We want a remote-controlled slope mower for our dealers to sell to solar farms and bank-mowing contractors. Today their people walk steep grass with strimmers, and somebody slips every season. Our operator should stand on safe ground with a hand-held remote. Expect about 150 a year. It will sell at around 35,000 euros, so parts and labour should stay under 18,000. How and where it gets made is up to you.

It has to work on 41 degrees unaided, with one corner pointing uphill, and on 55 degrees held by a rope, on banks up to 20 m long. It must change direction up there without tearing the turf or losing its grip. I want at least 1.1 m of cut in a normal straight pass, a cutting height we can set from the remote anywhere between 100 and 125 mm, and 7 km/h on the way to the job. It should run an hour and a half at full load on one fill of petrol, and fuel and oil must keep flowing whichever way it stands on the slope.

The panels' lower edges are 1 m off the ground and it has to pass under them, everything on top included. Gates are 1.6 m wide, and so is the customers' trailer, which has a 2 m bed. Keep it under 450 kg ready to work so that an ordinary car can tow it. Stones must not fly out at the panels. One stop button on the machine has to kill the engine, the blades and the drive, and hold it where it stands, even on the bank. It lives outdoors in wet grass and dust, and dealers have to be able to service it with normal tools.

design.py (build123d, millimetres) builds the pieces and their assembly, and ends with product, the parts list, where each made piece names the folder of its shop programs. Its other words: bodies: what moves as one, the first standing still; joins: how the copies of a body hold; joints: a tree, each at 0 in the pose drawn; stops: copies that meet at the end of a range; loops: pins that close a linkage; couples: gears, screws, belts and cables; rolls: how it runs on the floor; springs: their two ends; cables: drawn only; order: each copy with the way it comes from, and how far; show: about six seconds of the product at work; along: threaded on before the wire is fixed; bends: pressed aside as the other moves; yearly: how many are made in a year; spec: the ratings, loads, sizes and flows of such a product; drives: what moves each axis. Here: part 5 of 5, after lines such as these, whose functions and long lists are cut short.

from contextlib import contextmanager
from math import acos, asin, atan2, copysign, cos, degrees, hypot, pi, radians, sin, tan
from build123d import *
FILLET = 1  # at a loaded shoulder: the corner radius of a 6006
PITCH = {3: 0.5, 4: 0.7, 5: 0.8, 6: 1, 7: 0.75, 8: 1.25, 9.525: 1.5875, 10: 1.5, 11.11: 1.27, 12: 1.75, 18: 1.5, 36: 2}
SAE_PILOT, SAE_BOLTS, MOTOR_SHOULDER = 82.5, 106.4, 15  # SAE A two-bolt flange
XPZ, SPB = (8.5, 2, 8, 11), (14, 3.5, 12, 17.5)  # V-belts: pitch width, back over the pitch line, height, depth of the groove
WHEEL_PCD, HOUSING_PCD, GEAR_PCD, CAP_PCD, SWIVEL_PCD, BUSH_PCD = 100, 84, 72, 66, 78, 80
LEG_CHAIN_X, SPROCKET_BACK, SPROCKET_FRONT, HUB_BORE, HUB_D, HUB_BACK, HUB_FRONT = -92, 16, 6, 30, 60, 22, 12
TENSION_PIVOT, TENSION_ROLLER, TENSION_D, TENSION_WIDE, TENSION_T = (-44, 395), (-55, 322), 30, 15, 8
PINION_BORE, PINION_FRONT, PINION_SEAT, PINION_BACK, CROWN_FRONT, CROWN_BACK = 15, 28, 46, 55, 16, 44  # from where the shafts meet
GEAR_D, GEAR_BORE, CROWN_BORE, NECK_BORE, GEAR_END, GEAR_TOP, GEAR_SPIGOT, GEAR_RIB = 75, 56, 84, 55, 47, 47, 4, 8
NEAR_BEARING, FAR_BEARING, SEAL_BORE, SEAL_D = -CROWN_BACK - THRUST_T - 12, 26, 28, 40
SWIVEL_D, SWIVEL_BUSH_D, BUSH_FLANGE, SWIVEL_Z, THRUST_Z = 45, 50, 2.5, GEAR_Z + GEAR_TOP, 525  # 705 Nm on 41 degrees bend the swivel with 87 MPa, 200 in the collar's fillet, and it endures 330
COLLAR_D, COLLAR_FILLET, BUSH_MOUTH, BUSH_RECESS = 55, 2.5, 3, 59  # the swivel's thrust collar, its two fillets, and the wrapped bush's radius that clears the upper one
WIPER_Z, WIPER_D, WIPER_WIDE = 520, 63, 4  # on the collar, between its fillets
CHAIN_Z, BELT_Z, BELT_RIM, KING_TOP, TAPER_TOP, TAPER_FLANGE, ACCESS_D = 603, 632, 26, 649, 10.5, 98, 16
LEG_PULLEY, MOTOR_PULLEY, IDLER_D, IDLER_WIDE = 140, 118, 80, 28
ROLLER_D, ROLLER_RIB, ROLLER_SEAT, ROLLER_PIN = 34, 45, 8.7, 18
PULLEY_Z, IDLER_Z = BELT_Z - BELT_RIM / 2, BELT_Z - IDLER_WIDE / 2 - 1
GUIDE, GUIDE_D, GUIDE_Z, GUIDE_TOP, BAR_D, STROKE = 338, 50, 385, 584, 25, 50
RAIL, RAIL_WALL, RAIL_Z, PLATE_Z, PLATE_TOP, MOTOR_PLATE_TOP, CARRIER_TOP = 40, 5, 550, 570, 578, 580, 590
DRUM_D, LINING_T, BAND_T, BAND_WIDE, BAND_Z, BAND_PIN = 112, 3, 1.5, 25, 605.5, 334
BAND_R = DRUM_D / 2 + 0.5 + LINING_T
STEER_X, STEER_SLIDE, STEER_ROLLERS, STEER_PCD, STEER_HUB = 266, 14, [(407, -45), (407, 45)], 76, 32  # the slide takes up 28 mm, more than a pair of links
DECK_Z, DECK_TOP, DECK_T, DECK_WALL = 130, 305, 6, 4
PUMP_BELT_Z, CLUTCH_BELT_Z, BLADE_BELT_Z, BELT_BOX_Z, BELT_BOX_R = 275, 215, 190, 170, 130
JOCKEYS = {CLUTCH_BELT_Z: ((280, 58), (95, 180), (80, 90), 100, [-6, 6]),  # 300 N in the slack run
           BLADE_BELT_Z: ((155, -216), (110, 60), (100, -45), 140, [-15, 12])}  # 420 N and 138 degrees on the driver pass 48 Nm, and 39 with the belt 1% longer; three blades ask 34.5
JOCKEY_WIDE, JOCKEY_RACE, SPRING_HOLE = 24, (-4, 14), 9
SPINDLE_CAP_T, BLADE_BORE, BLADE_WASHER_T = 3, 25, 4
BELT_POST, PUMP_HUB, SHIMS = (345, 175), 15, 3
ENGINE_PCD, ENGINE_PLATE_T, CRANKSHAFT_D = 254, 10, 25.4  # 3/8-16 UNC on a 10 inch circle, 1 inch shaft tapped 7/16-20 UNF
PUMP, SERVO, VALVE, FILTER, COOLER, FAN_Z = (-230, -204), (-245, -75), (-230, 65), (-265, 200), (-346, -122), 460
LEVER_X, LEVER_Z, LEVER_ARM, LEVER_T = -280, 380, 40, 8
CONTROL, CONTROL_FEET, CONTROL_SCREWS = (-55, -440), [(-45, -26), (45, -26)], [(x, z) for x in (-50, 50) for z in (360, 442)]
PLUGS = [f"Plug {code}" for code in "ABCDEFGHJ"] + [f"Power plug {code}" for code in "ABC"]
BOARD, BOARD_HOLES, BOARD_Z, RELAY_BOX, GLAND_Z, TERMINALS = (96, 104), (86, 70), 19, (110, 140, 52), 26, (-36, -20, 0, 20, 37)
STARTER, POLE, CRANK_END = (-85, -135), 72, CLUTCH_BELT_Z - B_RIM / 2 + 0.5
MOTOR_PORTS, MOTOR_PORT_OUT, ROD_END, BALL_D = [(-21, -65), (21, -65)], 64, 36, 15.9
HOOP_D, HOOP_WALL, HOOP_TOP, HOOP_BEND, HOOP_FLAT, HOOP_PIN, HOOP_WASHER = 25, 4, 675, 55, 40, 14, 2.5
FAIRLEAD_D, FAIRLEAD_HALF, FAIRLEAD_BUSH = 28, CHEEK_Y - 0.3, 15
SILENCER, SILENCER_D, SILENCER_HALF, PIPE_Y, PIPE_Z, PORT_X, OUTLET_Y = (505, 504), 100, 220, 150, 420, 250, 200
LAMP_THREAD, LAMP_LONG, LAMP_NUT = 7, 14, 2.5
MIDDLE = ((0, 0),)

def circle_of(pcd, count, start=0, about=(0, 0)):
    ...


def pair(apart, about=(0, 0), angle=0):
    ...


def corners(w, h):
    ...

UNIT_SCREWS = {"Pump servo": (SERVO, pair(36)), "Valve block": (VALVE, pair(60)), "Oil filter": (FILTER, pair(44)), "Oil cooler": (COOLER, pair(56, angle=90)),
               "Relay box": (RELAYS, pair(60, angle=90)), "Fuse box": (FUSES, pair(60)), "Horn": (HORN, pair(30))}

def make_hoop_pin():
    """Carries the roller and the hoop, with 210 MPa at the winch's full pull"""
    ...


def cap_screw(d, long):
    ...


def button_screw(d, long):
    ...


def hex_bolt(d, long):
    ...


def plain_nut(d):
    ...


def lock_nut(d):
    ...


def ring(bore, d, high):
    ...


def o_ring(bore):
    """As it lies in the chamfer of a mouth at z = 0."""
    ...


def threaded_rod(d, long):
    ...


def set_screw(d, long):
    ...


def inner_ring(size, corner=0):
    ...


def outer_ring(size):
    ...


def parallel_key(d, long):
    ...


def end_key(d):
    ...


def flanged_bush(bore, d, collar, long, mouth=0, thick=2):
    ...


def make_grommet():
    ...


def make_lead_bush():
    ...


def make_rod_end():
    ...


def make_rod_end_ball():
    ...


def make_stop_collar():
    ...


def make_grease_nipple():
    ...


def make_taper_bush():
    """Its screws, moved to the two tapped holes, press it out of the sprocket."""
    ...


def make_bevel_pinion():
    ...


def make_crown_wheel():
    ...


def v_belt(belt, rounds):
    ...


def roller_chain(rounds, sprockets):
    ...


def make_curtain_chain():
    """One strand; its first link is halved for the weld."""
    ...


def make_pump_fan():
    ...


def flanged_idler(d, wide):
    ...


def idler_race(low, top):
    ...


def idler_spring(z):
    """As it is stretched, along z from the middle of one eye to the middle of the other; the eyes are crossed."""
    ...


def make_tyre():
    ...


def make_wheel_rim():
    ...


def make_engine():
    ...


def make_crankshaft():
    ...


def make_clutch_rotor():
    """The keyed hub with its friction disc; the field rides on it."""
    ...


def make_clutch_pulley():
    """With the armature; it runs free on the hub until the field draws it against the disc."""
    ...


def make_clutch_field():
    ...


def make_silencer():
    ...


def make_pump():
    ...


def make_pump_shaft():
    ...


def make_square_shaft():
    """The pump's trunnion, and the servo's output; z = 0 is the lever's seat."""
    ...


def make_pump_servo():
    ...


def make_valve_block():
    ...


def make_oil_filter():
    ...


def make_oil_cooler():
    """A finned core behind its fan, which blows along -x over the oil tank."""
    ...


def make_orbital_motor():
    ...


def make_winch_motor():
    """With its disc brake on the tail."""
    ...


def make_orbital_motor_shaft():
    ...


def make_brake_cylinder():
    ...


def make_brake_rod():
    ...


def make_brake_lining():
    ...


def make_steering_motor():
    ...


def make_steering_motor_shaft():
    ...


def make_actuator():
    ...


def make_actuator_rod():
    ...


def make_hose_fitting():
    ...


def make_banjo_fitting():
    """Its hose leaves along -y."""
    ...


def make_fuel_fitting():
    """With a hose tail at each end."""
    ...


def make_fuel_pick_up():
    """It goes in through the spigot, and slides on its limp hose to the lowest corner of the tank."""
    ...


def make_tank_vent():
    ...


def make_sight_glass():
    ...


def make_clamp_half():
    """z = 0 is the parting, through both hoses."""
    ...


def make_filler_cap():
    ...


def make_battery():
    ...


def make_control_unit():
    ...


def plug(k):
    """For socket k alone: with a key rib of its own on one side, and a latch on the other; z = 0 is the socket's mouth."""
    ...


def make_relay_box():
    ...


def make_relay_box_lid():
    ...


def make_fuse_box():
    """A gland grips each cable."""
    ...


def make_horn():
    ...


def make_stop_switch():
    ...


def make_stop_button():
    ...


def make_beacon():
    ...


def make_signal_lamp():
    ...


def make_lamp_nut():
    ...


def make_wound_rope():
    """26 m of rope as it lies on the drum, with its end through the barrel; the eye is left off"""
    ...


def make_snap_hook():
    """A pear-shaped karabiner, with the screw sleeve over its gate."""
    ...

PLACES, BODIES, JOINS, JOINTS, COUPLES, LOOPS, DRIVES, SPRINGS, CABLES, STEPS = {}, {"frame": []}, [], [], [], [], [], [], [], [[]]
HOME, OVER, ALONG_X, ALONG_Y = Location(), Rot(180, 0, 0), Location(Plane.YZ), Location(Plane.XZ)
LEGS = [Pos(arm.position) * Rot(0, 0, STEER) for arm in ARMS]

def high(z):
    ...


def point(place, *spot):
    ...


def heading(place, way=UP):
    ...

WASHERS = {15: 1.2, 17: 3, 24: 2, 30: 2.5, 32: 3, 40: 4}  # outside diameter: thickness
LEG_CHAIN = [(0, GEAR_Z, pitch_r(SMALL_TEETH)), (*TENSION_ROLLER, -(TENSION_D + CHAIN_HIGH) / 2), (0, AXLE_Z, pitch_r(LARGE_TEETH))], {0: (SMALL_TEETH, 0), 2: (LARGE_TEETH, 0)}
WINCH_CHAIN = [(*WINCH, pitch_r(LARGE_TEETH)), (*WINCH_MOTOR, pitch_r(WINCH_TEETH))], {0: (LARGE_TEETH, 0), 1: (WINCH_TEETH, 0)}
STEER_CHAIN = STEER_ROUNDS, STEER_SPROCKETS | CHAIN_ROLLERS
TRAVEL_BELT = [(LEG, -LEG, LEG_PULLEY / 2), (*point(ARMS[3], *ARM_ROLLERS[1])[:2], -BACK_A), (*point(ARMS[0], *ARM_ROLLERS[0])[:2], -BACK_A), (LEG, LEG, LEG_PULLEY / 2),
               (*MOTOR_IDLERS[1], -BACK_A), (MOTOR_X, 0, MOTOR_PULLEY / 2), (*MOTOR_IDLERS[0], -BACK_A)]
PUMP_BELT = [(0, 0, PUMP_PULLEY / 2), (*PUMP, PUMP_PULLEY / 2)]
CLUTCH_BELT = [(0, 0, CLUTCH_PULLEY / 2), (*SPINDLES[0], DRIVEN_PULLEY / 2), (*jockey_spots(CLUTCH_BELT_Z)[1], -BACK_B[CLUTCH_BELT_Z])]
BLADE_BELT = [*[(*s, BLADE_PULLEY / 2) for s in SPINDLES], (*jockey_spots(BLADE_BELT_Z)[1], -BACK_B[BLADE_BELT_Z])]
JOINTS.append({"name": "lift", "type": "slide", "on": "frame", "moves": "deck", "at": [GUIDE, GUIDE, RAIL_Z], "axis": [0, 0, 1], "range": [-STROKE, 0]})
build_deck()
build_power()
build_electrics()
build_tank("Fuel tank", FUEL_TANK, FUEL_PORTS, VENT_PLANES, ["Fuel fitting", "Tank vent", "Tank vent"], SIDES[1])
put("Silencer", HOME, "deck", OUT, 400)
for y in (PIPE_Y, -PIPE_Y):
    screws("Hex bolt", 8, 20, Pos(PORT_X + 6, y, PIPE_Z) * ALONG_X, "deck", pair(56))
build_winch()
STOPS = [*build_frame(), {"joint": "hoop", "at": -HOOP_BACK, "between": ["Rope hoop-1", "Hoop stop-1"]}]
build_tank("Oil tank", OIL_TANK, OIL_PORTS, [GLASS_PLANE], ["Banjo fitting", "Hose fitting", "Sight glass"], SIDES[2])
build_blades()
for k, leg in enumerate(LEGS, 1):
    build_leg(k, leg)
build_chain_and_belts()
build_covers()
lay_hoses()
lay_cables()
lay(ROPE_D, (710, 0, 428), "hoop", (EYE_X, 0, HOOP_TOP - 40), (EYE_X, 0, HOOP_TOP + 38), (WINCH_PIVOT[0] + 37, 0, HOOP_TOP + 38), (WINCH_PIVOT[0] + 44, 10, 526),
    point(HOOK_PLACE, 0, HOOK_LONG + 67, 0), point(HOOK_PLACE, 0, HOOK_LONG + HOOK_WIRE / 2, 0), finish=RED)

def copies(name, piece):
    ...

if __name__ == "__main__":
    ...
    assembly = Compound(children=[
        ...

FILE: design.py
        *copies("Hoop pin", make_hoop_pin()),  # Hoop pin
        *copies("Engine", make_engine()),  # Engine
        *copies("Crankshaft", make_crankshaft()),  # Crankshaft
        *copies("Engine bolt", hex_bolt(9.525, 38.1)),  # Engine bolt
        *copies("Silencer", make_silencer()),  # Silencer
        *copies("Clutch field", make_clutch_field()),  # Clutch field
        *copies("Clutch rotor", make_clutch_rotor()),  # Clutch rotor
        *copies("Clutch pulley", make_clutch_pulley()),  # Clutch pulley
        *copies("Pump", make_pump()),  # Pump
        *copies("Pump shaft", make_pump_shaft()),  # Pump shaft
        *copies("Pump trunnion", make_square_shaft()),  # Pump trunnion
        *copies("Pump servo", make_pump_servo()),  # Pump servo
        *copies("Servo output", make_square_shaft()),  # Servo output
        *copies("Valve block", make_valve_block()),  # Valve block
        *copies("Oil filter", make_oil_filter()),  # Oil filter
        *copies("Oil cooler", make_oil_cooler()),  # Oil cooler
        *copies("Orbital motor", make_orbital_motor()),  # Orbital motor
        *copies("Orbital motor shaft", make_orbital_motor_shaft()),  # Orbital motor shaft
        *copies("Winch motor", make_winch_motor()),  # Winch motor
        *copies("Winch motor shaft", make_orbital_motor_shaft()),  # Winch motor shaft
        *copies("Brake cylinder", make_brake_cylinder()),  # Brake cylinder
        *copies("Brake rod", make_brake_rod()),  # Brake rod
        *copies("Steering motor", make_steering_motor()),  # Steering motor
        *copies("Steering motor shaft", make_steering_motor_shaft()),  # Steering motor shaft
        *copies("Actuator", make_actuator()),  # Actuator
        *copies("Actuator rod", make_actuator_rod()),  # Actuator rod
        *copies("Tyre", make_tyre()),  # Tyre
        *copies("Wheel rim", make_wheel_rim()),  # Wheel rim
        *copies("Bevel pinion", make_bevel_pinion()),  # Bevel pinion
        *copies("Crown wheel", make_crown_wheel()),  # Crown wheel
        *copies("Taper bush", make_taper_bush()),  # Taper bush
        *copies("Guide bush", flanged_bush(BAR_D, 32, 40, 30)),  # Guide bush
        *copies("Swivel bush", flanged_bush(SWIVEL_D, SWIVEL_BUSH_D, 58, 26, BUSH_MOUTH, BUSH_FLANGE)),  # Swivel bush
        *copies("Roller bush", ring(ROLLER_PIN, ROLLER_PIN + 2, 25)),  # Roller bush
        *copies("Rope roller bush", ring(HOOP_PIN, HOOP_PIN + 2, FAIRLEAD_BUSH)),  # Rope roller bush
        *copies("Wiper", ring(COLLAR_D, WIPER_D, WIPER_WIDE)),  # Wiper
        *copies("Shaft seal", ring(SEAL_BORE, SEAL_D, 7)),  # Shaft seal
        *copies("Stop collar", make_stop_collar()),  # Stop collar
        *copies("Curtain chain", make_curtain_chain()),  # Curtain chain
        *copies("Pump fan", make_pump_fan()),  # Pump fan
        *copies("Nut M8", plain_nut(8)),  # Nut M8
        *copies("Grommet", make_grommet()),  # Grommet
        *copies("Plug A", plug(0)),  # Plug A
        *copies("Plug B", plug(1)),  # Plug B
        *copies("Plug C", plug(2)),  # Plug C
        *copies("Plug D", plug(3)),  # Plug D
        *copies("Plug E", plug(4)),  # Plug E
        *copies("Plug F", plug(5)),  # Plug F
        *copies("Plug G", plug(6)),  # Plug G
        *copies("Plug H", plug(7)),  # Plug H
        *copies("Plug J", plug(8)),  # Plug J
        *copies("Power plug A", plug(9)),  # Power plug A
        *copies("Power plug B", plug(10)),  # Power plug B
        *copies("Power plug C", plug(11)),  # Power plug C
        *copies("Green lamp", make_signal_lamp()),  # Green lamp
        *copies("Red lamp", make_signal_lamp()),  # Red lamp
        *copies("Lamp nut", make_lamp_nut()),  # Lamp nut
        *copies("Clutch bolt", hex_bolt(11.11, 31.75)),  # Clutch bolt
        *copies("Shim", ring(22, 32, 1)),  # Shim
        *copies("Cap O-ring", o_ring(GEAR_BORE)),  # Cap O-ring
        *copies("Neck O-ring", o_ring(NECK_BORE)),  # Neck O-ring
        *copies("Foot O-ring", o_ring(CROWN_BORE)),  # Foot O-ring
        *copies("Washer 10x30", ring(10.5, 30, WASHERS[30])),  # Washer 10x30
        *copies("Washer 10x40", ring(10.5, 40, WASHERS[40])),  # Washer 10x40
        *copies("Washer 5x15", ring(5.3, 15, WASHERS[15])),  # Washer 5x15
        *copies("Brake lining", make_brake_lining()),  # Brake lining
        *copies("Hose fitting", make_hose_fitting()),  # Hose fitting
        *copies("Clamp half", make_clamp_half()),  # Clamp half
        *copies("Lead bush", make_lead_bush()),  # Lead bush
        *copies("Grease nipple", make_grease_nipple()),  # Grease nipple
        *copies("Idler race", idler_race(IDLER_Z - BELT_Z, BELT_Z - IDLER_Z)),  # Idler race
        *copies("Idler wheel", flanged_idler(IDLER_D, IDLER_WIDE)),  # Idler wheel
        *copies("Jockey race", idler_race(-JOCKEY_RACE[1], -JOCKEY_RACE[0])),  # Jockey race
        *copies("Jockey wheel", flanged_idler(JOCKEYS[CLUTCH_BELT_Z][3], JOCKEY_WIDE)),  # Jockey wheel
        *copies("Blade jockey race", idler_race(-JOCKEY_RACE[1], -JOCKEY_RACE[0])),  # Blade jockey race
        *copies("Blade jockey wheel", flanged_idler(JOCKEYS[BLADE_BELT_Z][3], JOCKEY_WIDE)),  # Blade jockey wheel
        *copies("Idler spring", idler_spring(CLUTCH_BELT_Z)),  # Idler spring
        *copies("Blade idler spring", idler_spring(BLADE_BELT_Z)),  # Blade idler spring
        *copies("Track roller race", high(-TENSION_WIDE / 2) * ring(10, 22, TENSION_WIDE)),  # Track roller race
        *copies("Track roller wheel", high(0.5 - TENSION_WIDE / 2) * ring(22.2, TENSION_D, TENSION_WIDE - 1)),  # Track roller wheel
        *copies("Rod end", make_rod_end()),  # Rod end
        *copies("Rod end ball", make_rod_end_ball()),  # Rod end ball
        *copies("Pump belt", v_belt(SPB, PUMP_BELT)),  # Pump belt
        *copies("Clutch belt", v_belt(SPB, CLUTCH_BELT)),  # Clutch belt
        *copies("Blade belt", v_belt(SPB, BLADE_BELT)),  # Blade belt
        *copies("Travel belt", v_belt(XPZ, TRAVEL_BELT)),  # Travel belt
        *copies("Leg chain", roller_chain(*LEG_CHAIN)),  # Leg chain
        *copies("Winch chain", roller_chain(*WINCH_CHAIN)),  # Winch chain
        *copies("Steering chain", roller_chain(*STEER_CHAIN)),  # Steering chain
        *copies("Filler cap", make_filler_cap()),  # Filler cap
        *copies("Fuel cap", make_filler_cap()),  # Fuel cap
        *copies("Tank vent", make_tank_vent()),  # Tank vent
        *copies("Fuel fitting", make_fuel_fitting()),  # Fuel fitting
        *copies("Fuel pick-up", make_fuel_pick_up()),  # Fuel pick-up
        *copies("Banjo fitting", make_banjo_fitting()),  # Banjo fitting
        *copies("Sight glass", make_sight_glass()),  # Sight glass
        *copies("Rope", make_wound_rope()),  # Rope
        *copies("Snap hook", make_snap_hook()),  # Snap hook
        *copies("Battery", make_battery()),  # Battery
        *copies("Control unit", make_control_unit()),  # Control unit
        *copies("Relay box", make_relay_box()),  # Relay box
        *copies("Relay box lid", make_relay_box_lid()),  # Relay box lid
        *copies("Fuse box", make_fuse_box()),  # Fuse box
        *copies("Horn", make_horn()),  # Horn
        *copies("Stop switch", make_stop_switch()),  # Stop switch
        *copies("Stop button", make_stop_button()),  # Stop button
        *copies("Beacon", make_beacon()),  # Beacon
        *copies("Key 8x7x28", parallel_key(25, CROWN_BACK - CROWN_FRONT)),  # Key 8x7x28
        *copies("End key 5x5x25", end_key(PINION_BORE)),  # End key 5x5x25
        *copies("End key 8x7x25", end_key(HUB_BORE)),  # End key 8x7x25
        *copies("End key 8x7x20", end_key(25)),  # End key 8x7x20
        *copies("End key 6x6x14", end_key(20)),  # End key 6x6x14
        *copies("Key 8x7x70", parallel_key(25, 70)),  # Key 8x7x70
        *copies("Washer 6x17", ring(6.4, 17, WASHERS[17])),  # Washer 6x17
        *copies("Washer 8x24", ring(8.4, 24, WASHERS[24])),  # Washer 8x24
        *copies("Washer 8x32", ring(8.4, 32, WASHERS[32])),  # Washer 8x32
        *copies("Washer 11x35", ring(11.5, 35, 4)),  # Washer 11x35
        *copies("Bearing 6006 2RS inner", inner_ring("6006", FILLET)),  # Bearing 6006 2RS inner
        *copies("Bearing 6006 2RS outer", outer_ring("6006")),  # Bearing 6006 2RS outer
        *copies("Bearing 6005 2RS inner", inner_ring("6005")),  # Bearing 6005 2RS inner
        *copies("Bearing 6005 2RS outer", outer_ring("6005")),  # Bearing 6005 2RS outer
        *copies("Bearing 6205 2RS inner", inner_ring("6205")),  # Bearing 6205 2RS inner
        *copies("Bearing 6205 2RS outer", outer_ring("6205")),  # Bearing 6205 2RS outer
        *copies("Bearing 6305 2RS inner", inner_ring("6305")),  # Bearing 6305 2RS inner
        *copies("Bearing 6305 2RS outer", outer_ring("6305")),  # Bearing 6305 2RS outer
        *copies("Bearing 6905 2RS inner", inner_ring("6905")),  # Bearing 6905 2RS inner
        *copies("Bearing 6905 2RS outer", outer_ring("6905")),  # Bearing 6905 2RS outer
        *copies("Button screw M5x10", button_screw(5, 10)),  # Button screw M5x10
        *copies("Button screw M5x12", button_screw(5, 12)),  # Button screw M5x12
        *copies("Button screw M5x16", button_screw(5, 16)),  # Button screw M5x16
        *copies("Button screw M6x16", button_screw(6, 16)),  # Button screw M6x16
        *copies("Button screw M6x20", button_screw(6, 20)),  # Button screw M6x20
        *copies("Button screw M8x16", button_screw(8, 16)),  # Button screw M8x16
        *copies("Button screw M8x20", button_screw(8, 20)),  # Button screw M8x20
        *copies("Button screw M10x25", button_screw(10, 25)),  # Button screw M10x25
        *copies("Cap screw M3x8", cap_screw(3, 8)),  # Cap screw M3x8
        *copies("Cap screw M4x12", cap_screw(4, 12)),  # Cap screw M4x12
        *copies("Cap screw M5x12", cap_screw(5, 12)),  # Cap screw M5x12
        *copies("Cap screw M5x16", cap_screw(5, 16)),  # Cap screw M5x16
        *copies("Cap screw M6x16", cap_screw(6, 16)),  # Cap screw M6x16
        *copies("Cap screw M6x20", cap_screw(6, 20)),  # Cap screw M6x20
        *copies("Cap screw M8x16", cap_screw(8, 16)),  # Cap screw M8x16
        *copies("Cap screw M8x20", cap_screw(8, 20)),  # Cap screw M8x20
        *copies("Cap screw M8x25", cap_screw(8, 25)),  # Cap screw M8x25
        *copies("Cap screw M12x25", cap_screw(12, 25)),  # Cap screw M12x25
        *copies("Cap screw M12x30", cap_screw(12, 30)),  # Cap screw M12x30
        *copies("Cap screw M12x40", cap_screw(12, 40)),  # Cap screw M12x40
        *copies("Hex bolt M6x50", hex_bolt(6, 50)),  # Hex bolt M6x50
        *copies("Hex bolt M8x12", hex_bolt(8, 12)),  # Hex bolt M8x12
        *copies("Hex bolt M8x20", hex_bolt(8, 20)),  # Hex bolt M8x20
        *copies("Hex bolt M8x30", hex_bolt(8, 30)),  # Hex bolt M8x30
        *copies("Hex bolt M8x40", hex_bolt(8, 40)),  # Hex bolt M8x40
        *copies("Hex bolt M8x45", hex_bolt(8, 45)),  # Hex bolt M8x45
        *copies("Hex bolt M8x70", hex_bolt(8, 70)),  # Hex bolt M8x70
        *copies("Hex bolt M10x16", hex_bolt(10, 16)),  # Hex bolt M10x16
        *copies("Hex bolt M10x25", hex_bolt(10, 25)),  # Hex bolt M10x25
        *copies("Hex bolt M10x30", hex_bolt(10, 30)),  # Hex bolt M10x30
        *copies("Hex bolt M10x35", hex_bolt(10, 35)),  # Hex bolt M10x35
        *copies("Hex bolt M10x65", hex_bolt(10, 65)),  # Hex bolt M10x65
        *copies("Hex bolt M10x90", hex_bolt(10, 90)),  # Hex bolt M10x90
        *copies("Hex bolt M10x100", hex_bolt(10, 100)),  # Hex bolt M10x100
        *copies("Hex bolt M12x20", hex_bolt(12, 20)),  # Hex bolt M12x20
        *copies("Hex bolt M12x25", hex_bolt(12, 25)),  # Hex bolt M12x25
        *copies("Lock nut M5", lock_nut(5)),  # Lock nut M5
        *copies("Lock nut M6", lock_nut(6)),  # Lock nut M6
        *copies("Lock nut M8", lock_nut(8)),  # Lock nut M8
        *copies("Lock nut M10", lock_nut(10)),  # Lock nut M10
        *copies("Lock nut M12", lock_nut(12)),  # Lock nut M12
        *copies("Nylon washer M14", ring(15, 28, HOOP_WASHER)),  # Nylon washer M14
        *copies("Washer M12", ring(13, 24, 2.5)),  # Washer M12
        *copies("Washer 13x32", ring(13, 32, BLADE_WASHER_T)),  # Washer 13x32
        *copies("Rod M6x195", threaded_rod(6, 195)),  # Rod M6x195
        *copies("Rod M8x85", threaded_rod(8, 85)),  # Rod M8x85
        *copies("Rod M8x180", threaded_rod(8, 180)),  # Rod M8x180
        *copies("Rod M8x200", threaded_rod(8, 200)),  # Rod M8x200
        *copies("Rod M8x440", threaded_rod(8, 440)),  # Rod M8x440
        *copies("Set screw M8x10", set_screw(8, 10)),  # Set screw M8x10
        *copies("Set screw M8x20", set_screw(8, 20)),  # Set screw M8x20
    ])

AL_SHEET, AL_BAR, MILD, STRONG, C45, FREE_CUTTING = "aluminium 5052-H32", "aluminium 6061-T6", "mild steel S235", "structural steel S355", "steel C45", "free-cutting steel 11SMnPb30"
YELLOW, BLACK, ZINC, BRIGHT = "#f5b800 paint", "black paint", "zinc steel", "aluminium"
ENGINE = "V-twin petrol motor 726 cm3 17.9 kW, vertical shaft, with starter and alternator"
CLUTCH = "electromagnetic blade clutch with brake 12 V 50 W"
PUMP_UNIT = "variable piston pump 21 cm3 with charge pump, through shaft and spring return to neutral"
SERVO_UNIT = "servo 12 V 15 Nm"
ORBITAL = "orbital hydraulic motor 40 cm3, 52 Nm, 74 Nm peak, SAE A flange, 25 mm shaft with high-pressure seal"
BRAKED_ORBITAL = "orbital hydraulic motor 40 cm3, 52 Nm, 74 Nm peak, with spring-applied 100 Nm disc brake and counterbalance valve, SAE A flange"
BRAKE = "hydraulic block cylinder with foot, 42 mm piston, spring pull 2.5 kN, stroke 10, opens at 22 bar, with release screw"
WORM_MOTOR = "self-locking worm gear motor 12 V 320 W, 65 Nm at 26 rpm, 85 Nm at its 35 A limit"
ACTUATOR = "self-locking linear actuator 12 V 50 W 1500 N, stroke 60, 12 mm eyes, with Hall sensor and adjustable limit switches"
WHEEL = "wheel 16 x 6.50-8 with chevron tyre"
IDLER = "flanged flat idler pulley 80 x 28 with sealed ball bearings"
JOCKEY = "flanged flat idler pulley 100 x 24 with sealed ball bearing"
BLADE_JOCKEY = "flanged flat idler pulley 140 x 24 with sealed ball bearing"
TRACK_ROLLER = "sealed track roller NATR10 PP, 10 x 30 x 15"
BALL_END = "rod end M8, female, with 16 mm wide ball"
STOP = "lockable emergency stop switch 12 V 10 A"


def made(name, material, finish, **more):
    return name, {"folder": name.lower().replace(" ", "_"), "material": material, "finish": finish, **more}


def bought(name, what, finish=None, grams=None, threads=None, **more):
    return name, {key: value for key, value in {"bought": what, "finish": finish, "grams": grams, "threads": threads, **more}.items() if value}


def tapped_in(d, face, deep, spots=MIDDLE):
    return [{"male": False, "d": d, "pitch": PITCH[d], "from": point(face, *spot, 0), "to": point(face, *spot, deep)} for spot in spots]


def threaded(d, long, spots=MIDDLE):
    return [{**thread, "male": True} for thread in tapped_in(d, HOME, -long, spots)]


def unit_threads(name):
    return tapped_in(6, HOME, 12, UNIT_SCREWS[name][1])


product = {
    "name": "Radio-controlled slope mower",
    "yearly": 150,
    "pieces": dict([
        made("Deck top", AL_SHEET, YELLOW),
        made("Deck side wall", AL_SHEET, YELLOW),
        made("Deck corner wall", AL_SHEET, YELLOW),
        made("Deck end wall", AL_SHEET, YELLOW),
        made("Flap", "rubber NR", "black rubber"),
        made("Curtain bar", MILD, ZINC),
        made("Tension block", STRONG, YELLOW),
        made("Rail sleeve", FREE_CUTTING, ZINC),
        made("Idler spacer", FREE_CUTTING, ZINC),
        made("Flap strip", MILD, ZINC),
        made("Bumper", MILD, ZINC),
        made("Bumper tab", MILD, ZINC),
        made("Side rail", MILD, ZINC),
        made("Rail strap", MILD, ZINC),
        made("Belt wall", AL_SHEET, YELLOW),
        made("Belt cover", MILD, ZINC),
        made("Belt cover post", AL_BAR, BRIGHT),
        made("Clutch post", FREE_CUTTING, ZINC),
        made("Short idler post", FREE_CUTTING, ZINC),
        made("Long idler post", FREE_CUTTING, ZINC),
        made("Engine plate", MILD, ZINC),
        made("Guide bar", C45, "chrome"),
        made("Rod foot", MILD, BLACK),
        made("Bearing housing", AL_BAR, BRIGHT),
        made("Bearing spacer", FREE_CUTTING, "steel"),
        made("Pulley spacer", FREE_CUTTING, ZINC),
        made("Spindle", C45, "steel"),
        made("Blade pulley", C45, ZINC),
        made("Driven pulley", C45, ZINC),
        made("Engine pulley", C45, ZINC),
        made("Pump pulley half", C45, ZINC),
        made("Blade hub", C45, ZINC),
        made("Blade", "wear steel 450 HB", BLACK),
        made("Case plate", STRONG, YELLOW),
        made("Case rim", STRONG, YELLOW),
        made("Case boss", MILD, YELLOW),
        made("Case lid", MILD, YELLOW),
        made("Tension arm", STRONG, ZINC),
        made("Gear case", "aluminium A356", BRIGHT),
        made("Gear cap", AL_BAR, BRIGHT),
        made("Cross shaft", C45, "steel"),
        made("Gear spacer", FREE_CUTTING, "steel"),
        made("Swivel tube", "alloy steel 42CrMo4", ZINC),
        made("King shaft", "alloy steel 42CrMo4", "steel"),
        made("Axle", "alloy steel 42CrMo4", "steel"),
        made("Wheel hub", C45, ZINC),
        made("Small sprocket", C45, "blackened steel"),
        made("Large sprocket", C45, "blackened steel"),
        made("Winch sprocket", C45, "blackened steel"),
        made("Steering sprocket", C45, "blackened steel"),
        made("Leg pulley", C45, ZINC),
        made("Guide tube", AL_BAR, BRIGHT),
        made("Steering head", AL_BAR, BRIGHT),
        made("Frame rail", AL_BAR, BRIGHT),
        made("Lift rail", AL_BAR, BRIGHT),
        made("Arm brace", AL_BAR, BRIGHT),
        made("Arm plate", AL_BAR, BRIGHT),
        made("Guard plate", AL_BAR, BRIGHT),
        made("Guard hoop", MILD, ZINC),
        made("Motor plate", AL_BAR, BRIGHT),
        made("Steering plate", AL_BAR, BRIGHT),
        made("Cover post", AL_BAR, BRIGHT),
        made("Hood pillar", AL_BAR, BRIGHT),
        made("Latch", AL_BAR, BRIGHT),
        made("Roller post", FREE_CUTTING, ZINC),
        made("Chain roller", "acetal (POM)", "white plastic"),
        made("Motor pulley", C45, "blackened steel"),
        made("Brake band", "stainless spring steel 301", "stainless steel"),
        made("Lift crank", STRONG, ZINC),
        made("Crank sleeve", "phosphor bronze", "bronze"),
        made("Actuator lug", AL_BAR, BRIGHT),
        made("Pump lever", MILD, ZINC),
        made("Fuel tank floor", AL_SHEET, BRIGHT),
        made("Fuel tank roof", AL_SHEET, BRIGHT),
        made("Fuel tank end", AL_SHEET, BRIGHT),
        made("Oil tank floor", AL_SHEET, BRIGHT),
        made("Oil tank roof", AL_SHEET, BRIGHT),
        made("Oil tank end", AL_SHEET, BRIGHT),
        made("Filler neck", AL_BAR, BRIGHT),
        made("Tank spigot", AL_BAR, BRIGHT),
        made("Battery seat", AL_SHEET, YELLOW),
        made("Battery bar", MILD, ZINC),
        made("Control bracket", AL_SHEET, BRIGHT),
        made("Relay board", "FR4", "green plastic"),
        made("Near cheek", MILD, YELLOW),
        made("Hoop stop", MILD, YELLOW),
        made("Motor cheek", MILD, YELLOW),
        made("Drum shaft", STRONG, YELLOW),
        made("Drum disc", MILD, YELLOW),
        made("Drum bearing cap", AL_BAR, YELLOW),
        made("Drum spacer", FREE_CUTTING, ZINC),
        made("Winch bar", MILD, ZINC),
        made("Rope hoop", STRONG, ZINC),
        made("Rope eye", MILD, ZINC),
        made("Winch cover post", MILD, YELLOW),
        made("Winch cover", MILD, YELLOW),
        made("Winch cover rim", MILD, YELLOW),
        made("Hood lid", AL_SHEET, YELLOW),
        made("Hood post", AL_SHEET, YELLOW),
        made("Hood side", AL_SHEET, BLACK),
        made("Grille", AL_SHEET, BLACK),
        made("Stop bracket", AL_SHEET, BRIGHT),
        made("Arm cover", "ASA", "black plastic"),
        made("Screen", "PC", "#1c1a18 plastic"),
        made("Exhaust panel", AL_SHEET, BLACK),
        made("Exhaust shield", "stainless steel 304", "stainless steel"),
        made("Beacon stalk", STRONG, ZINC),
        made("Beacon plate", MILD, ZINC),
        made("Stalk foot", STRONG, ZINC),
        made("Stalk lug", AL_BAR, BRIGHT),
        made("Front screen", "PC", "#26221e smoked clear plastic"),
        made("Tank screen", "PC", "#1c1a18 plastic"),
        made("Cover plate", "stainless steel 304", "stainless steel"),
        made("Rail clip", MILD, ZINC),
        made("Idler arm", STRONG, ZINC),
        made("Thrust ring", C45, "steel"),
        made("Spindle cap", AL_BAR, BRIGHT),
        made("Gear foot", AL_BAR, BRIGHT),
        made("Motor carrier", STRONG, ZINC),
        made("Band anchor", STRONG, ZINC),
        made("Jack lug", AL_BAR, BRIGHT),
        made("Actuator sleeve", C45, ZINC),
        made("Heat baffle", "stainless steel 304", "stainless steel"),
        made("Filler pipe", AL_BAR, BRIGHT),
        made("Oil filler neck", AL_BAR, BRIGHT),
        made("Axle housing", AL_BAR, BRIGHT),
        made("Axle spacer", FREE_CUTTING, "steel"),
        made("Blade idler arm", STRONG, ZINC),
        made("Rope roller", FREE_CUTTING, ZINC),
        made("Hoop pin", "alloy steel 42CrMo4", ZINC),
        bought("Engine", ENGINE, "#2b2b2b paint", 40550, tapped_in(9.525, high(DECK_TOP + ENGINE_PLATE_T), 24, circle_of(ENGINE_PCD, 4, 45)) + tapped_in(8, ALONG_X * high(PORT_X), -20, [p for y in (PIPE_Y, -PIPE_Y) for p in pair(56, (y, PIPE_Z))])),
        bought("Crankshaft", ENGINE, "steel", 950, tapped_in(11.11, high(CRANK_END), 32)),
        bought("Engine bolt", "hexagon bolt 3/8-16 UNC x 1 1/2", ZINC, 28, threaded(9.525, 38.1)),
        bought("Silencer", "silencer with header pipes for the V-twin", "#303030 paint", 5000),
        bought("Clutch field", CLUTCH, ZINC, 2200),
        bought("Clutch rotor", CLUTCH, ZINC, 1300),
        bought("Clutch pulley", CLUTCH, ZINC, 2300),
        bought("Pump", PUMP_UNIT, BRIGHT, 6170),
        bought("Pump shaft", PUMP_UNIT, "steel", 550, tapped_in(8, high(PUMP_BELT_Z - PUMP_HUB + 0.5 - DECK_TOP), 20) + tapped_in(8, high(FAN_Z - DECK_TOP), -20)),
        bought("Pump trunnion", PUMP_UNIT, "steel", 70, tapped_in(6, high(LEVER_T - 0.5), -17.5)),
        bought("Pump servo", SERVO_UNIT, "black plastic", 700, unit_threads("Pump servo")),
        bought("Servo output", SERVO_UNIT, "steel", 70, tapped_in(6, high(LEVER_T - 0.5), -17.5)),
        bought("Valve block", "hydraulic manifold with skid, winch and normally vented brake solenoid valves 12 V 20 W, a throttle, and a relief valve that limits the winch motor's pull to 52 Nm", BRIGHT, 4600, unit_threads("Valve block")),
        bought("Oil filter", "spin-on hydraulic filter 10 micron with head", "white paint", 1000, unit_threads("Oil filter")),
        bought("Oil cooler", "air-blast oil cooler 130 x 140 with thermostat and 12 V 40 W fan", BLACK, 1600, unit_threads("Oil cooler")),
        bought("Orbital motor", ORBITAL, BLACK, 5000),
        bought("Orbital motor shaft", ORBITAL, "steel", 500, tapped_in(8, high(MOTOR_SHOULDER + 25.5), -20)),
        bought("Winch motor", BRAKED_ORBITAL, BLACK, 6900),
        bought("Winch motor shaft", BRAKED_ORBITAL, "steel", 500, tapped_in(8, high(MOTOR_SHOULDER + 25.5), -20)),
        bought("Brake cylinder", BRAKE, "steel", 780),
        bought("Brake rod", BRAKE, "chrome", 70, tapped_in(8, ALONG_Y * high(-BAND_R), 14, [(BAND_PIN, BAND_Z)])),
        bought("Steering motor", WORM_MOTOR, BLACK, 5200, tapped_in(8, HOME, -18, circle_of(STEER_PCD, 4, 45))),
        bought("Steering motor shaft", WORM_MOTOR, "steel", 300, tapped_in(8, high(CHAIN_Z + SPROCKET_FRONT - 0.5 - PLATE_Z), -20)),
        bought("Actuator", ACTUATOR, BLACK, 1100),
        bought("Actuator rod", ACTUATOR, "stainless steel", 250),
        bought("Tyre", WHEEL, "black rubber", 5600, material="rubber NR"),
        bought("Wheel rim", WHEEL, BLACK, 2600),
        bought("Bevel pinion", "bevel pinion m2.5 z16, case hardened, bore 15, ground hub 25, keyway under a tooth", "steel", 115),
        bought("Crown wheel", "bevel gear m2.5 z32, case hardened, bore 25, keyway under a gap", "steel", 480),
        bought("Taper bush", "split taper bush 1 in 16 with flange, bore 45", "blackened steel", 300, tapped_in(8, high(TAPER_TOP), -5, pair(BUSH_PCD))),
        bought("Guide bush", "flanged bronze bush 25 x 32 x 30, H7 when pressed in", "bronze", 85, material="sintered bronze"),
        bought("Swivel bush", "flanged PTFE-lined bronze bush ISO 3547 45 x 50 x 26", "bronze", 90, material="phosphor bronze"),
        bought("Roller bush", "PTFE-lined bronze bush ISO 3547 18 x 20 x 25", "bronze", 12, material="phosphor bronze"),
        bought("Rope roller bush", "PTFE-lined bronze bush ISO 3547 14 x 16 x 15", "bronze", 6, material="phosphor bronze"),
        bought("Wiper", "polyurethane wiper ring 55 x 63 x 4", "black rubber", 4, material="TPU"),
        bought("Shaft seal", "radial shaft seal 28 x 40 x 7 NBR", "black rubber", 10, material="rubber NBR"),
        bought("Stop collar", "shaft collar 25 x 45 x 23", "blackened steel", 190, tapped_in(8, ALONG_X * high(22.5), -10, [(0, -11.5)])),
        bought("Curtain chain", "link chain 6 mm, five and a half links", ZINC, 100, material=MILD),
        bought("Pump fan", "fan wheel 120 for the pump's shaft", "black plastic", 45, material="PA6"),
        bought("Nut M8", "ISO4032 M8"),
        bought("Grommet", "cable grommet 6 x 14 x 6", "black rubber", 2, material="rubber EPDM"),
        *[bought(name, f"sealed harness plug 7.5 A with latch, key {name[-1]}", "black plastic", 6, material="PA6") for name in PLUGS[:9]],
        *[bought(name, f"sealed two-pole power plug 50 A for 2.5 to 6 mm2, with latch, key {name[-1]}", "black plastic", 35, material="PA6") for name in PLUGS[9:]],
        bought("Green lamp", "LED panel lamp M7 x 0.75, green, 12 V 0.2 W", "green plastic", 1, threaded(LAMP_THREAD, LAMP_LONG), material="PC"),
        bought("Red lamp", "LED panel lamp M7 x 0.75, red, 12 V 0.2 W", "red plastic", 1, threaded(LAMP_THREAD, LAMP_LONG), material="PC"),
        bought("Lamp nut", "panel nut M7 x 0.75", "brass", 0.7, tapped_in(LAMP_THREAD, HOME, LAMP_NUT)),
        bought("Clutch bolt", "hexagon bolt 7/16-20 UNF x 1 1/4", ZINC, 35, threaded(11.11, 31.75)),
        bought("Shim", "shim ring DIN 988 22 x 32 x 1", "steel", 3),
        bought("Cap O-ring", "O-ring 56 x 1.5 NBR", "black rubber", 0.4, material="rubber NBR"),
        bought("Neck O-ring", "O-ring 55 x 1.5 NBR", "black rubber", 0.4, material="rubber NBR"),
        bought("Foot O-ring", "O-ring 84 x 1.5 NBR", "black rubber", 0.6, material="rubber NBR"),
        bought("Washer 10x30", "large washer 10.5 x 30 x 2.5", ZINC, 12),
        bought("Washer 10x40", "large washer 10.5 x 40 x 4", ZINC, 37),
        bought("Washer 5x15", "large washer 5.3 x 15 x 1.2", ZINC, 1.5),
        bought("Brake lining", "woven brake lining 25 x 3, for 2.4 MPa at rest", "brown plastic", 22),
        bought("Hose fitting", "swaged hose stud M18 x 1.5 with captive NBR seal", ZINC, 65, threaded(18, 12)),
        bought("Clamp half", "half of a twin hose clamp DIN 3015-3, 14 mm", "black plastic", 13, material="PP"),
        bought("Lead bush", "cable grommet 3 x 6.5", "black rubber", 0.3, material="rubber EPDM"),
        bought("Grease nipple", "grease nipple DIN 71412 A M6", ZINC, 4, threaded(6, 6)),
        bought("Idler race", IDLER, "steel", 100),
        bought("Idler wheel", IDLER, "white plastic", 260),
        bought("Jockey race", JOCKEY, "steel", 60),
        bought("Jockey wheel", JOCKEY, ZINC, 380),

        bought("Idler spring", "tension spring 2.8 x 22, 22 turns, free length 122, 4 N/mm, crossed eyes", ZINC, 80),
        bought("Blade jockey race", BLADE_JOCKEY, "steel", 60),
        bought("Blade jockey wheel", BLADE_JOCKEY, ZINC, 620),
        bought("Blade idler spring", "tension spring 4 x 32, 32 turns, free length 180, 3.7 N/mm, 70 N initial tension, crossed eyes", ZINC, 300),
        bought("Track roller race", TRACK_ROLLER, "steel", 30),
        bought("Track roller wheel", TRACK_ROLLER, "steel", 35),
        bought("Rod end", BALL_END, ZINC, 40, tapped_in(8, ALONG_X * high(ROD_END), -18)),
        bought("Rod end ball", BALL_END, "steel", 12),
        bought("Pump belt", "cogged V-belt BX 17 x 965 inside, 1008 pitch length", "black rubber", 180, material="rubber CR"),
        bought("Clutch belt", "aramid-cord mower V-belt B, 1160 pitch length", "black rubber", 210, material="rubber CR"),
        bought("Blade belt", "aramid-cord V-belt XPB 2500, for a back idler", "black rubber", 450, material="rubber CR"),
        bought("Travel belt", "V-belt XPZ 2840, one of a matched pair", "black rubber", 190, material="rubber CR"),
        bought("Leg chain", "roller chain 08B-1, 64 links", "blackened steel", 560),
        bought("Winch chain", "roller chain 08B-1, 48 links", "blackened steel", 420),
        bought("Steering chain", "roller chain 08B-1, 422 links", "blackened steel", 3700),
        bought("Filler cap", "oil filler cap M36 x 2 with gasket and breather filter", "black plastic", 35, threaded(36, 10), material="PA6"),
        bought("Fuel cap", "unvented petrol cap M36 x 2 with NBR gasket", "black plastic", 35, threaded(36, 10), material="PA6"),
        bought("Tank vent", "petrol tank vent M18 x 1.5 with float shut-off, filter and captive NBR seal", "black plastic", 15, threaded(18, 12), material="acetal (POM)"),
        bought("Fuel fitting", "tank union M18 x 1.5 with two hose tails and captive NBR seal", "brass", 60, threaded(18, 12)),
        bought("Fuel pick-up", "weighted petrol pick-up with strainer", "brass", 50),
        bought("Banjo fitting", "swaged banjo with bolt M18 x 1.5 and captive NBR seals", ZINC, 190, threaded(18, 12)),
        bought("Sight glass", "oil sight glass M18 x 1.5 with captive NBR seal", BRIGHT, 15, threaded(18, 10)),
        bought("Rope", "fibre winch rope 8 mm x 26 m, breaking load 40 kN, with a spliced eye at each end", "#c8322a plastic", 1000, material="fabric"),
        bought("Snap hook", "screw-locking steel snap hook 12 x 112 to EN 362, breaking load 40 kN", ZINC, 240),
        bought("Battery", "gel battery 12 V 18 Ah", "black plastic", 5700),
        bought("Control unit", "radio control unit 434 MHz 12 V with a 40 A steering driver and 20 A of other drivers, fed apart", "grey plastic", 1700, tapped_in(5, ALONG_Y, 12, CONTROL_SCREWS)),
        bought("Relay box", "enclosure base 110 x 140 with brass inserts and grommets", "black plastic", 170, unit_threads("Relay box") + tapped_in(3, high(BOARD_Z), -8, corners(*BOARD_HOLES)) + tapped_in(4, high(RELAY_BOX[2]), -12, corners(RELAY_BOX[0] - 14, RELAY_BOX[1] - 14))),
        bought("Relay box lid", "enclosure lid 110 x 140", "clear", 65),
        bought("Fuse box", "fuse box with 5 A, 15 A, 20 A, 30 A and 40 A fuses, 70 A main relay, ignition relay and cable glands", "black plastic", 220, unit_threads("Fuse box")),
        bought("Horn", "horn 12 V 18 W", BLACK, 200, unit_threads("Horn")),
        bought("Stop switch", STOP, "black plastic", 150, tapped_in(5, HOME, 12, pair(40, angle=90))),
        bought("Stop button", STOP, "red plastic", 30),
        bought("Beacon", "LED beacon 12 V 6 W", "#e2621b plastic", 180, tapped_in(5, HOME, 12, pair(50))),
        bought("Key 8x7x28", "parallel key DIN 6885 A 8 x 7 x 28", "steel", 12),
        bought("End key 5x5x25", "parallel key DIN 6885 B 5 x 5 x 25", "steel", 5),
        bought("End key 8x7x25", "parallel key DIN 6885 B 8 x 7 x 25", "steel", 11),
        bought("End key 8x7x20", "parallel key DIN 6885 B 8 x 7 x 20", "steel", 9),
        bought("End key 6x6x14", "parallel key DIN 6885 B 6 x 6 x 14", "steel", 4),
        bought("Key 8x7x70", "parallel key DIN 6885 A 8 x 7 x 70", "steel", 30),
        bought("Washer 6x17", "thick washer DIN 7349 6.4 x 17 x 3", ZINC, 4.5),
        bought("Washer 8x24", "large washer 8.4 x 24 x 2", ZINC, 6),
        bought("Washer 8x32", "large washer 8.4 x 32 x 3", ZINC, 18),
        bought("Washer 11x35", "large washer 11.5 x 35 x 4", ZINC, 27),
        bought("Bearing 6006 2RS inner", "sealed ball bearing 6006-2RS", "steel", 42),
        bought("Bearing 6006 2RS outer", "sealed ball bearing 6006-2RS", "steel", 74),
        bought("Bearing 6005 2RS inner", "sealed ball bearing 6005-2RS", "steel", 28),
        bought("Bearing 6005 2RS outer", "sealed ball bearing 6005-2RS", "steel", 52),
        bought("Bearing 6205 2RS inner", "sealed ball bearing 6205-2RS", "steel", 44),
        bought("Bearing 6205 2RS outer", "sealed ball bearing 6205-2RS", "steel", 84),
        bought("Bearing 6305 2RS inner", "sealed ball bearing 6305-2RS", "steel", 75),
        bought("Bearing 6305 2RS outer", "sealed ball bearing 6305-2RS", "steel", 155),
        bought("Bearing 6905 2RS inner", "sealed ball bearing 6905-2RS", "steel", 15),
        bought("Bearing 6905 2RS outer", "sealed ball bearing 6905-2RS", "steel", 27),
        bought("Button screw M5x10", "ISO7380 M5x10"),
        bought("Button screw M5x12", "ISO7380 M5x12"),
        bought("Button screw M5x16", "ISO7380 M5x16"),
        bought("Button screw M6x16", "ISO7380 M6x16"),
        bought("Button screw M6x20", "ISO7380 M6x20"),
        bought("Button screw M8x16", "ISO7380 M8x16"),
        bought("Button screw M8x20", "ISO7380 M8x20"),
        bought("Button screw M10x25", "ISO7380 M10x25"),
        bought("Cap screw M3x8", "ISO4762 M3x8"),
        bought("Cap screw M4x12", "ISO4762 M4x12"),
        bought("Cap screw M5x12", "ISO4762 M5x12"),
        bought("Cap screw M5x16", "ISO4762 M5x16"),
        bought("Cap screw M6x16", "ISO4762 M6x16"),
        bought("Cap screw M6x20", "ISO4762 M6x20"),
        bought("Cap screw M8x16", "ISO4762 M8x16"),
        bought("Cap screw M8x20", "ISO4762 M8x20"),
        bought("Cap screw M8x25", "ISO4762 M8x25"),
        bought("Cap screw M12x25", "ISO4762 M12x25"),
        bought("Cap screw M12x30", "ISO4762 M12x30"),
        bought("Cap screw M12x40", "ISO4762 M12x40"),
        bought("Hex bolt M6x50", "ISO4017 M6x50"),
        bought("Hex bolt M8x12", "ISO4017 M8x12"),
        bought("Hex bolt M8x20", "ISO4017 M8x20"),
        bought("Hex bolt M8x30", "ISO4017 M8x30"),
        bought("Hex bolt M8x40", "ISO4017 M8x40"),
        bought("Hex bolt M8x45", "ISO4017 M8x45"),
        bought("Hex bolt M8x70", "ISO4017 M8x70"),
        bought("Hex bolt M10x16", "ISO4017 M10x16"),
        bought("Hex bolt M10x25", "ISO4017 M10x25"),
        bought("Hex bolt M10x30", "ISO4017 M10x30"),
        bought("Hex bolt M10x35", "ISO4017 M10x35"),
        bought("Hex bolt M10x65", "ISO4017 M10x65"),
        bought("Hex bolt M10x90", "ISO4017 M10x90"),
        bought("Hex bolt M10x100", "ISO4017 M10x100"),
        bought("Hex bolt M12x20", "ISO4017 M12x20"),
        bought("Hex bolt M12x25", "ISO4017 M12x25"),
        bought("Lock nut M5", "ISO7040 M5"),
        bought("Lock nut M6", "ISO7040 M6"),
        bought("Lock nut M8", "ISO7040 M8"),
        bought("Lock nut M10", "ISO7040 M10"),
        bought("Lock nut M12", "ISO7040 M12"),
        bought("Nylon washer M14", "nylon washer 15 x 28 x 2.5", "white plastic", 1.3, material="PA6"),
        bought("Washer M12", "ISO7089 M12"),
        bought("Washer 13x32", "hardened washer 13 x 32 x 4", ZINC, 21),
        bought("Rod M6x195", "ROD M6x195"),
        bought("Rod M8x85", "ROD M8x85"),
        bought("Rod M8x180", "ROD M8x180"),
        bought("Rod M8x200", "ROD M8x200"),
        bought("Rod M8x440", "ROD M8x440"),
        bought("Set screw M8x10", "ISO4026 M8x10"),
        bought("Set screw M8x20", "ISO4026 M8x20"),
    ]),
    "bodies": BODIES,
    "joins": JOINS,  # welds are TIG in aluminium and MAG in steel; screws without a lock nut are set with medium thread locker
    "joints": JOINTS,
    "stops": STOPS,
    "loops": LOOPS,
    "springs": SPRINGS,
    "bends": [["Clutch belt-1", "Jockey wheel-1"], ["Blade belt-1", "Blade jockey wheel-1"]],
    "couples": COUPLES,
    "drives": DRIVES,
    "rolls": {"along": heading(LEGS[0], (0, -1, 0)), "wheels": [[f"wheel {k}", f"Tyre-{k}"] for k in (1, 2, 3, 4)]},
    # One rail of 12 V: the 18 Ah battery, charged by the engine's 20 A alternator through the 30 A fuse.
    #   starter, 150 A: red 16 mm2 cable from the plus pole, back through the crankcase and the black cable
    #   main relay, 70 A, for 65 A with everything on at once: two 10 mm2 cables from the poles to the fuse box; behind it three fuses side by side, each with a two-core cable:
    #     40 A: steering alone, 35 A at its limit, 6 mm2;  20 A: the control unit's other drivers, 15.2 A, 2.5 mm2;  15 A: relay board and the cooler's fan, 11 A, and 14.3 A while starting
    #   stop circuit, 5 A fuse: a two-core cable from the fuse box through the stop switch and back to the coils of main and ignition relay; pressed, every drive is dead and the brakes close
    #   from the engine to the fuse box: the alternator's lead, and the ignition's stop lead, which the ignition relay earths when it drops
    # Drivers in the control unit, by socket, each with its own key: 0 the relay board's four inputs; 1 beacon, 0.5 A; 2 and 6 lift actuators, H-bridge, 4.2 A each, and their Hall sensors;
    #   3 pump servo, 3 A and signal; 4 engine: throttle, oil pressure; 5 horn, 1.5 A; 7 brake valve, 1.7 A; 8 signal lamps, 0.1 A
    #   and on 50 A plugs: 9 steering motor, H-bridge, 35 A peak, 6 mm2; 10 supply from the 20 A fuse; 11 supply from the 40 A fuse
    # Relay board, by terminal: 0 supply, 11 A; 1 blade clutch, 4.2 A; 2 inputs; 3 skid and winch valves, 1.7 A each; 4 starter solenoid, 3 A
    # Oil: tank, filter, pump, manifold; from there two hoses to each travel motor, in series, and past the relief valve to the winch motor. The pump's case drains through the cooler to the return.
    #   Charge pressure opens the wheel brakes only while the brake valve is fed; with the stick in neutral, or no current, it vents them to the tank.
    "cables": CABLES,  # drawn taut, without their ties and the slack for the lift's stroke
    "order": STEPS[0],
    "show": [{"move": {"lift": -STROKE, "blade 1": -360}, "seconds": 1}, {"move": {"roll": 600, "blade 1": -1440, "pump lever": 12}, "seconds": 1.5},
             {"move": {"steer": 360, "blade 1": -2880, "pump lever": 0}, "seconds": 2.5}, {"move": {"hoop": 60, "winch": 360, "lift": 0}, "seconds": 1.5}],
    "spec": {"size": [1640, 1430, None], "grams": 372000, "volts": 12, "loads": [{"joint": "winch", "newton_metres": 185}]},  # the mower hanging on 55 degrees: 3 kN on the full drum
}
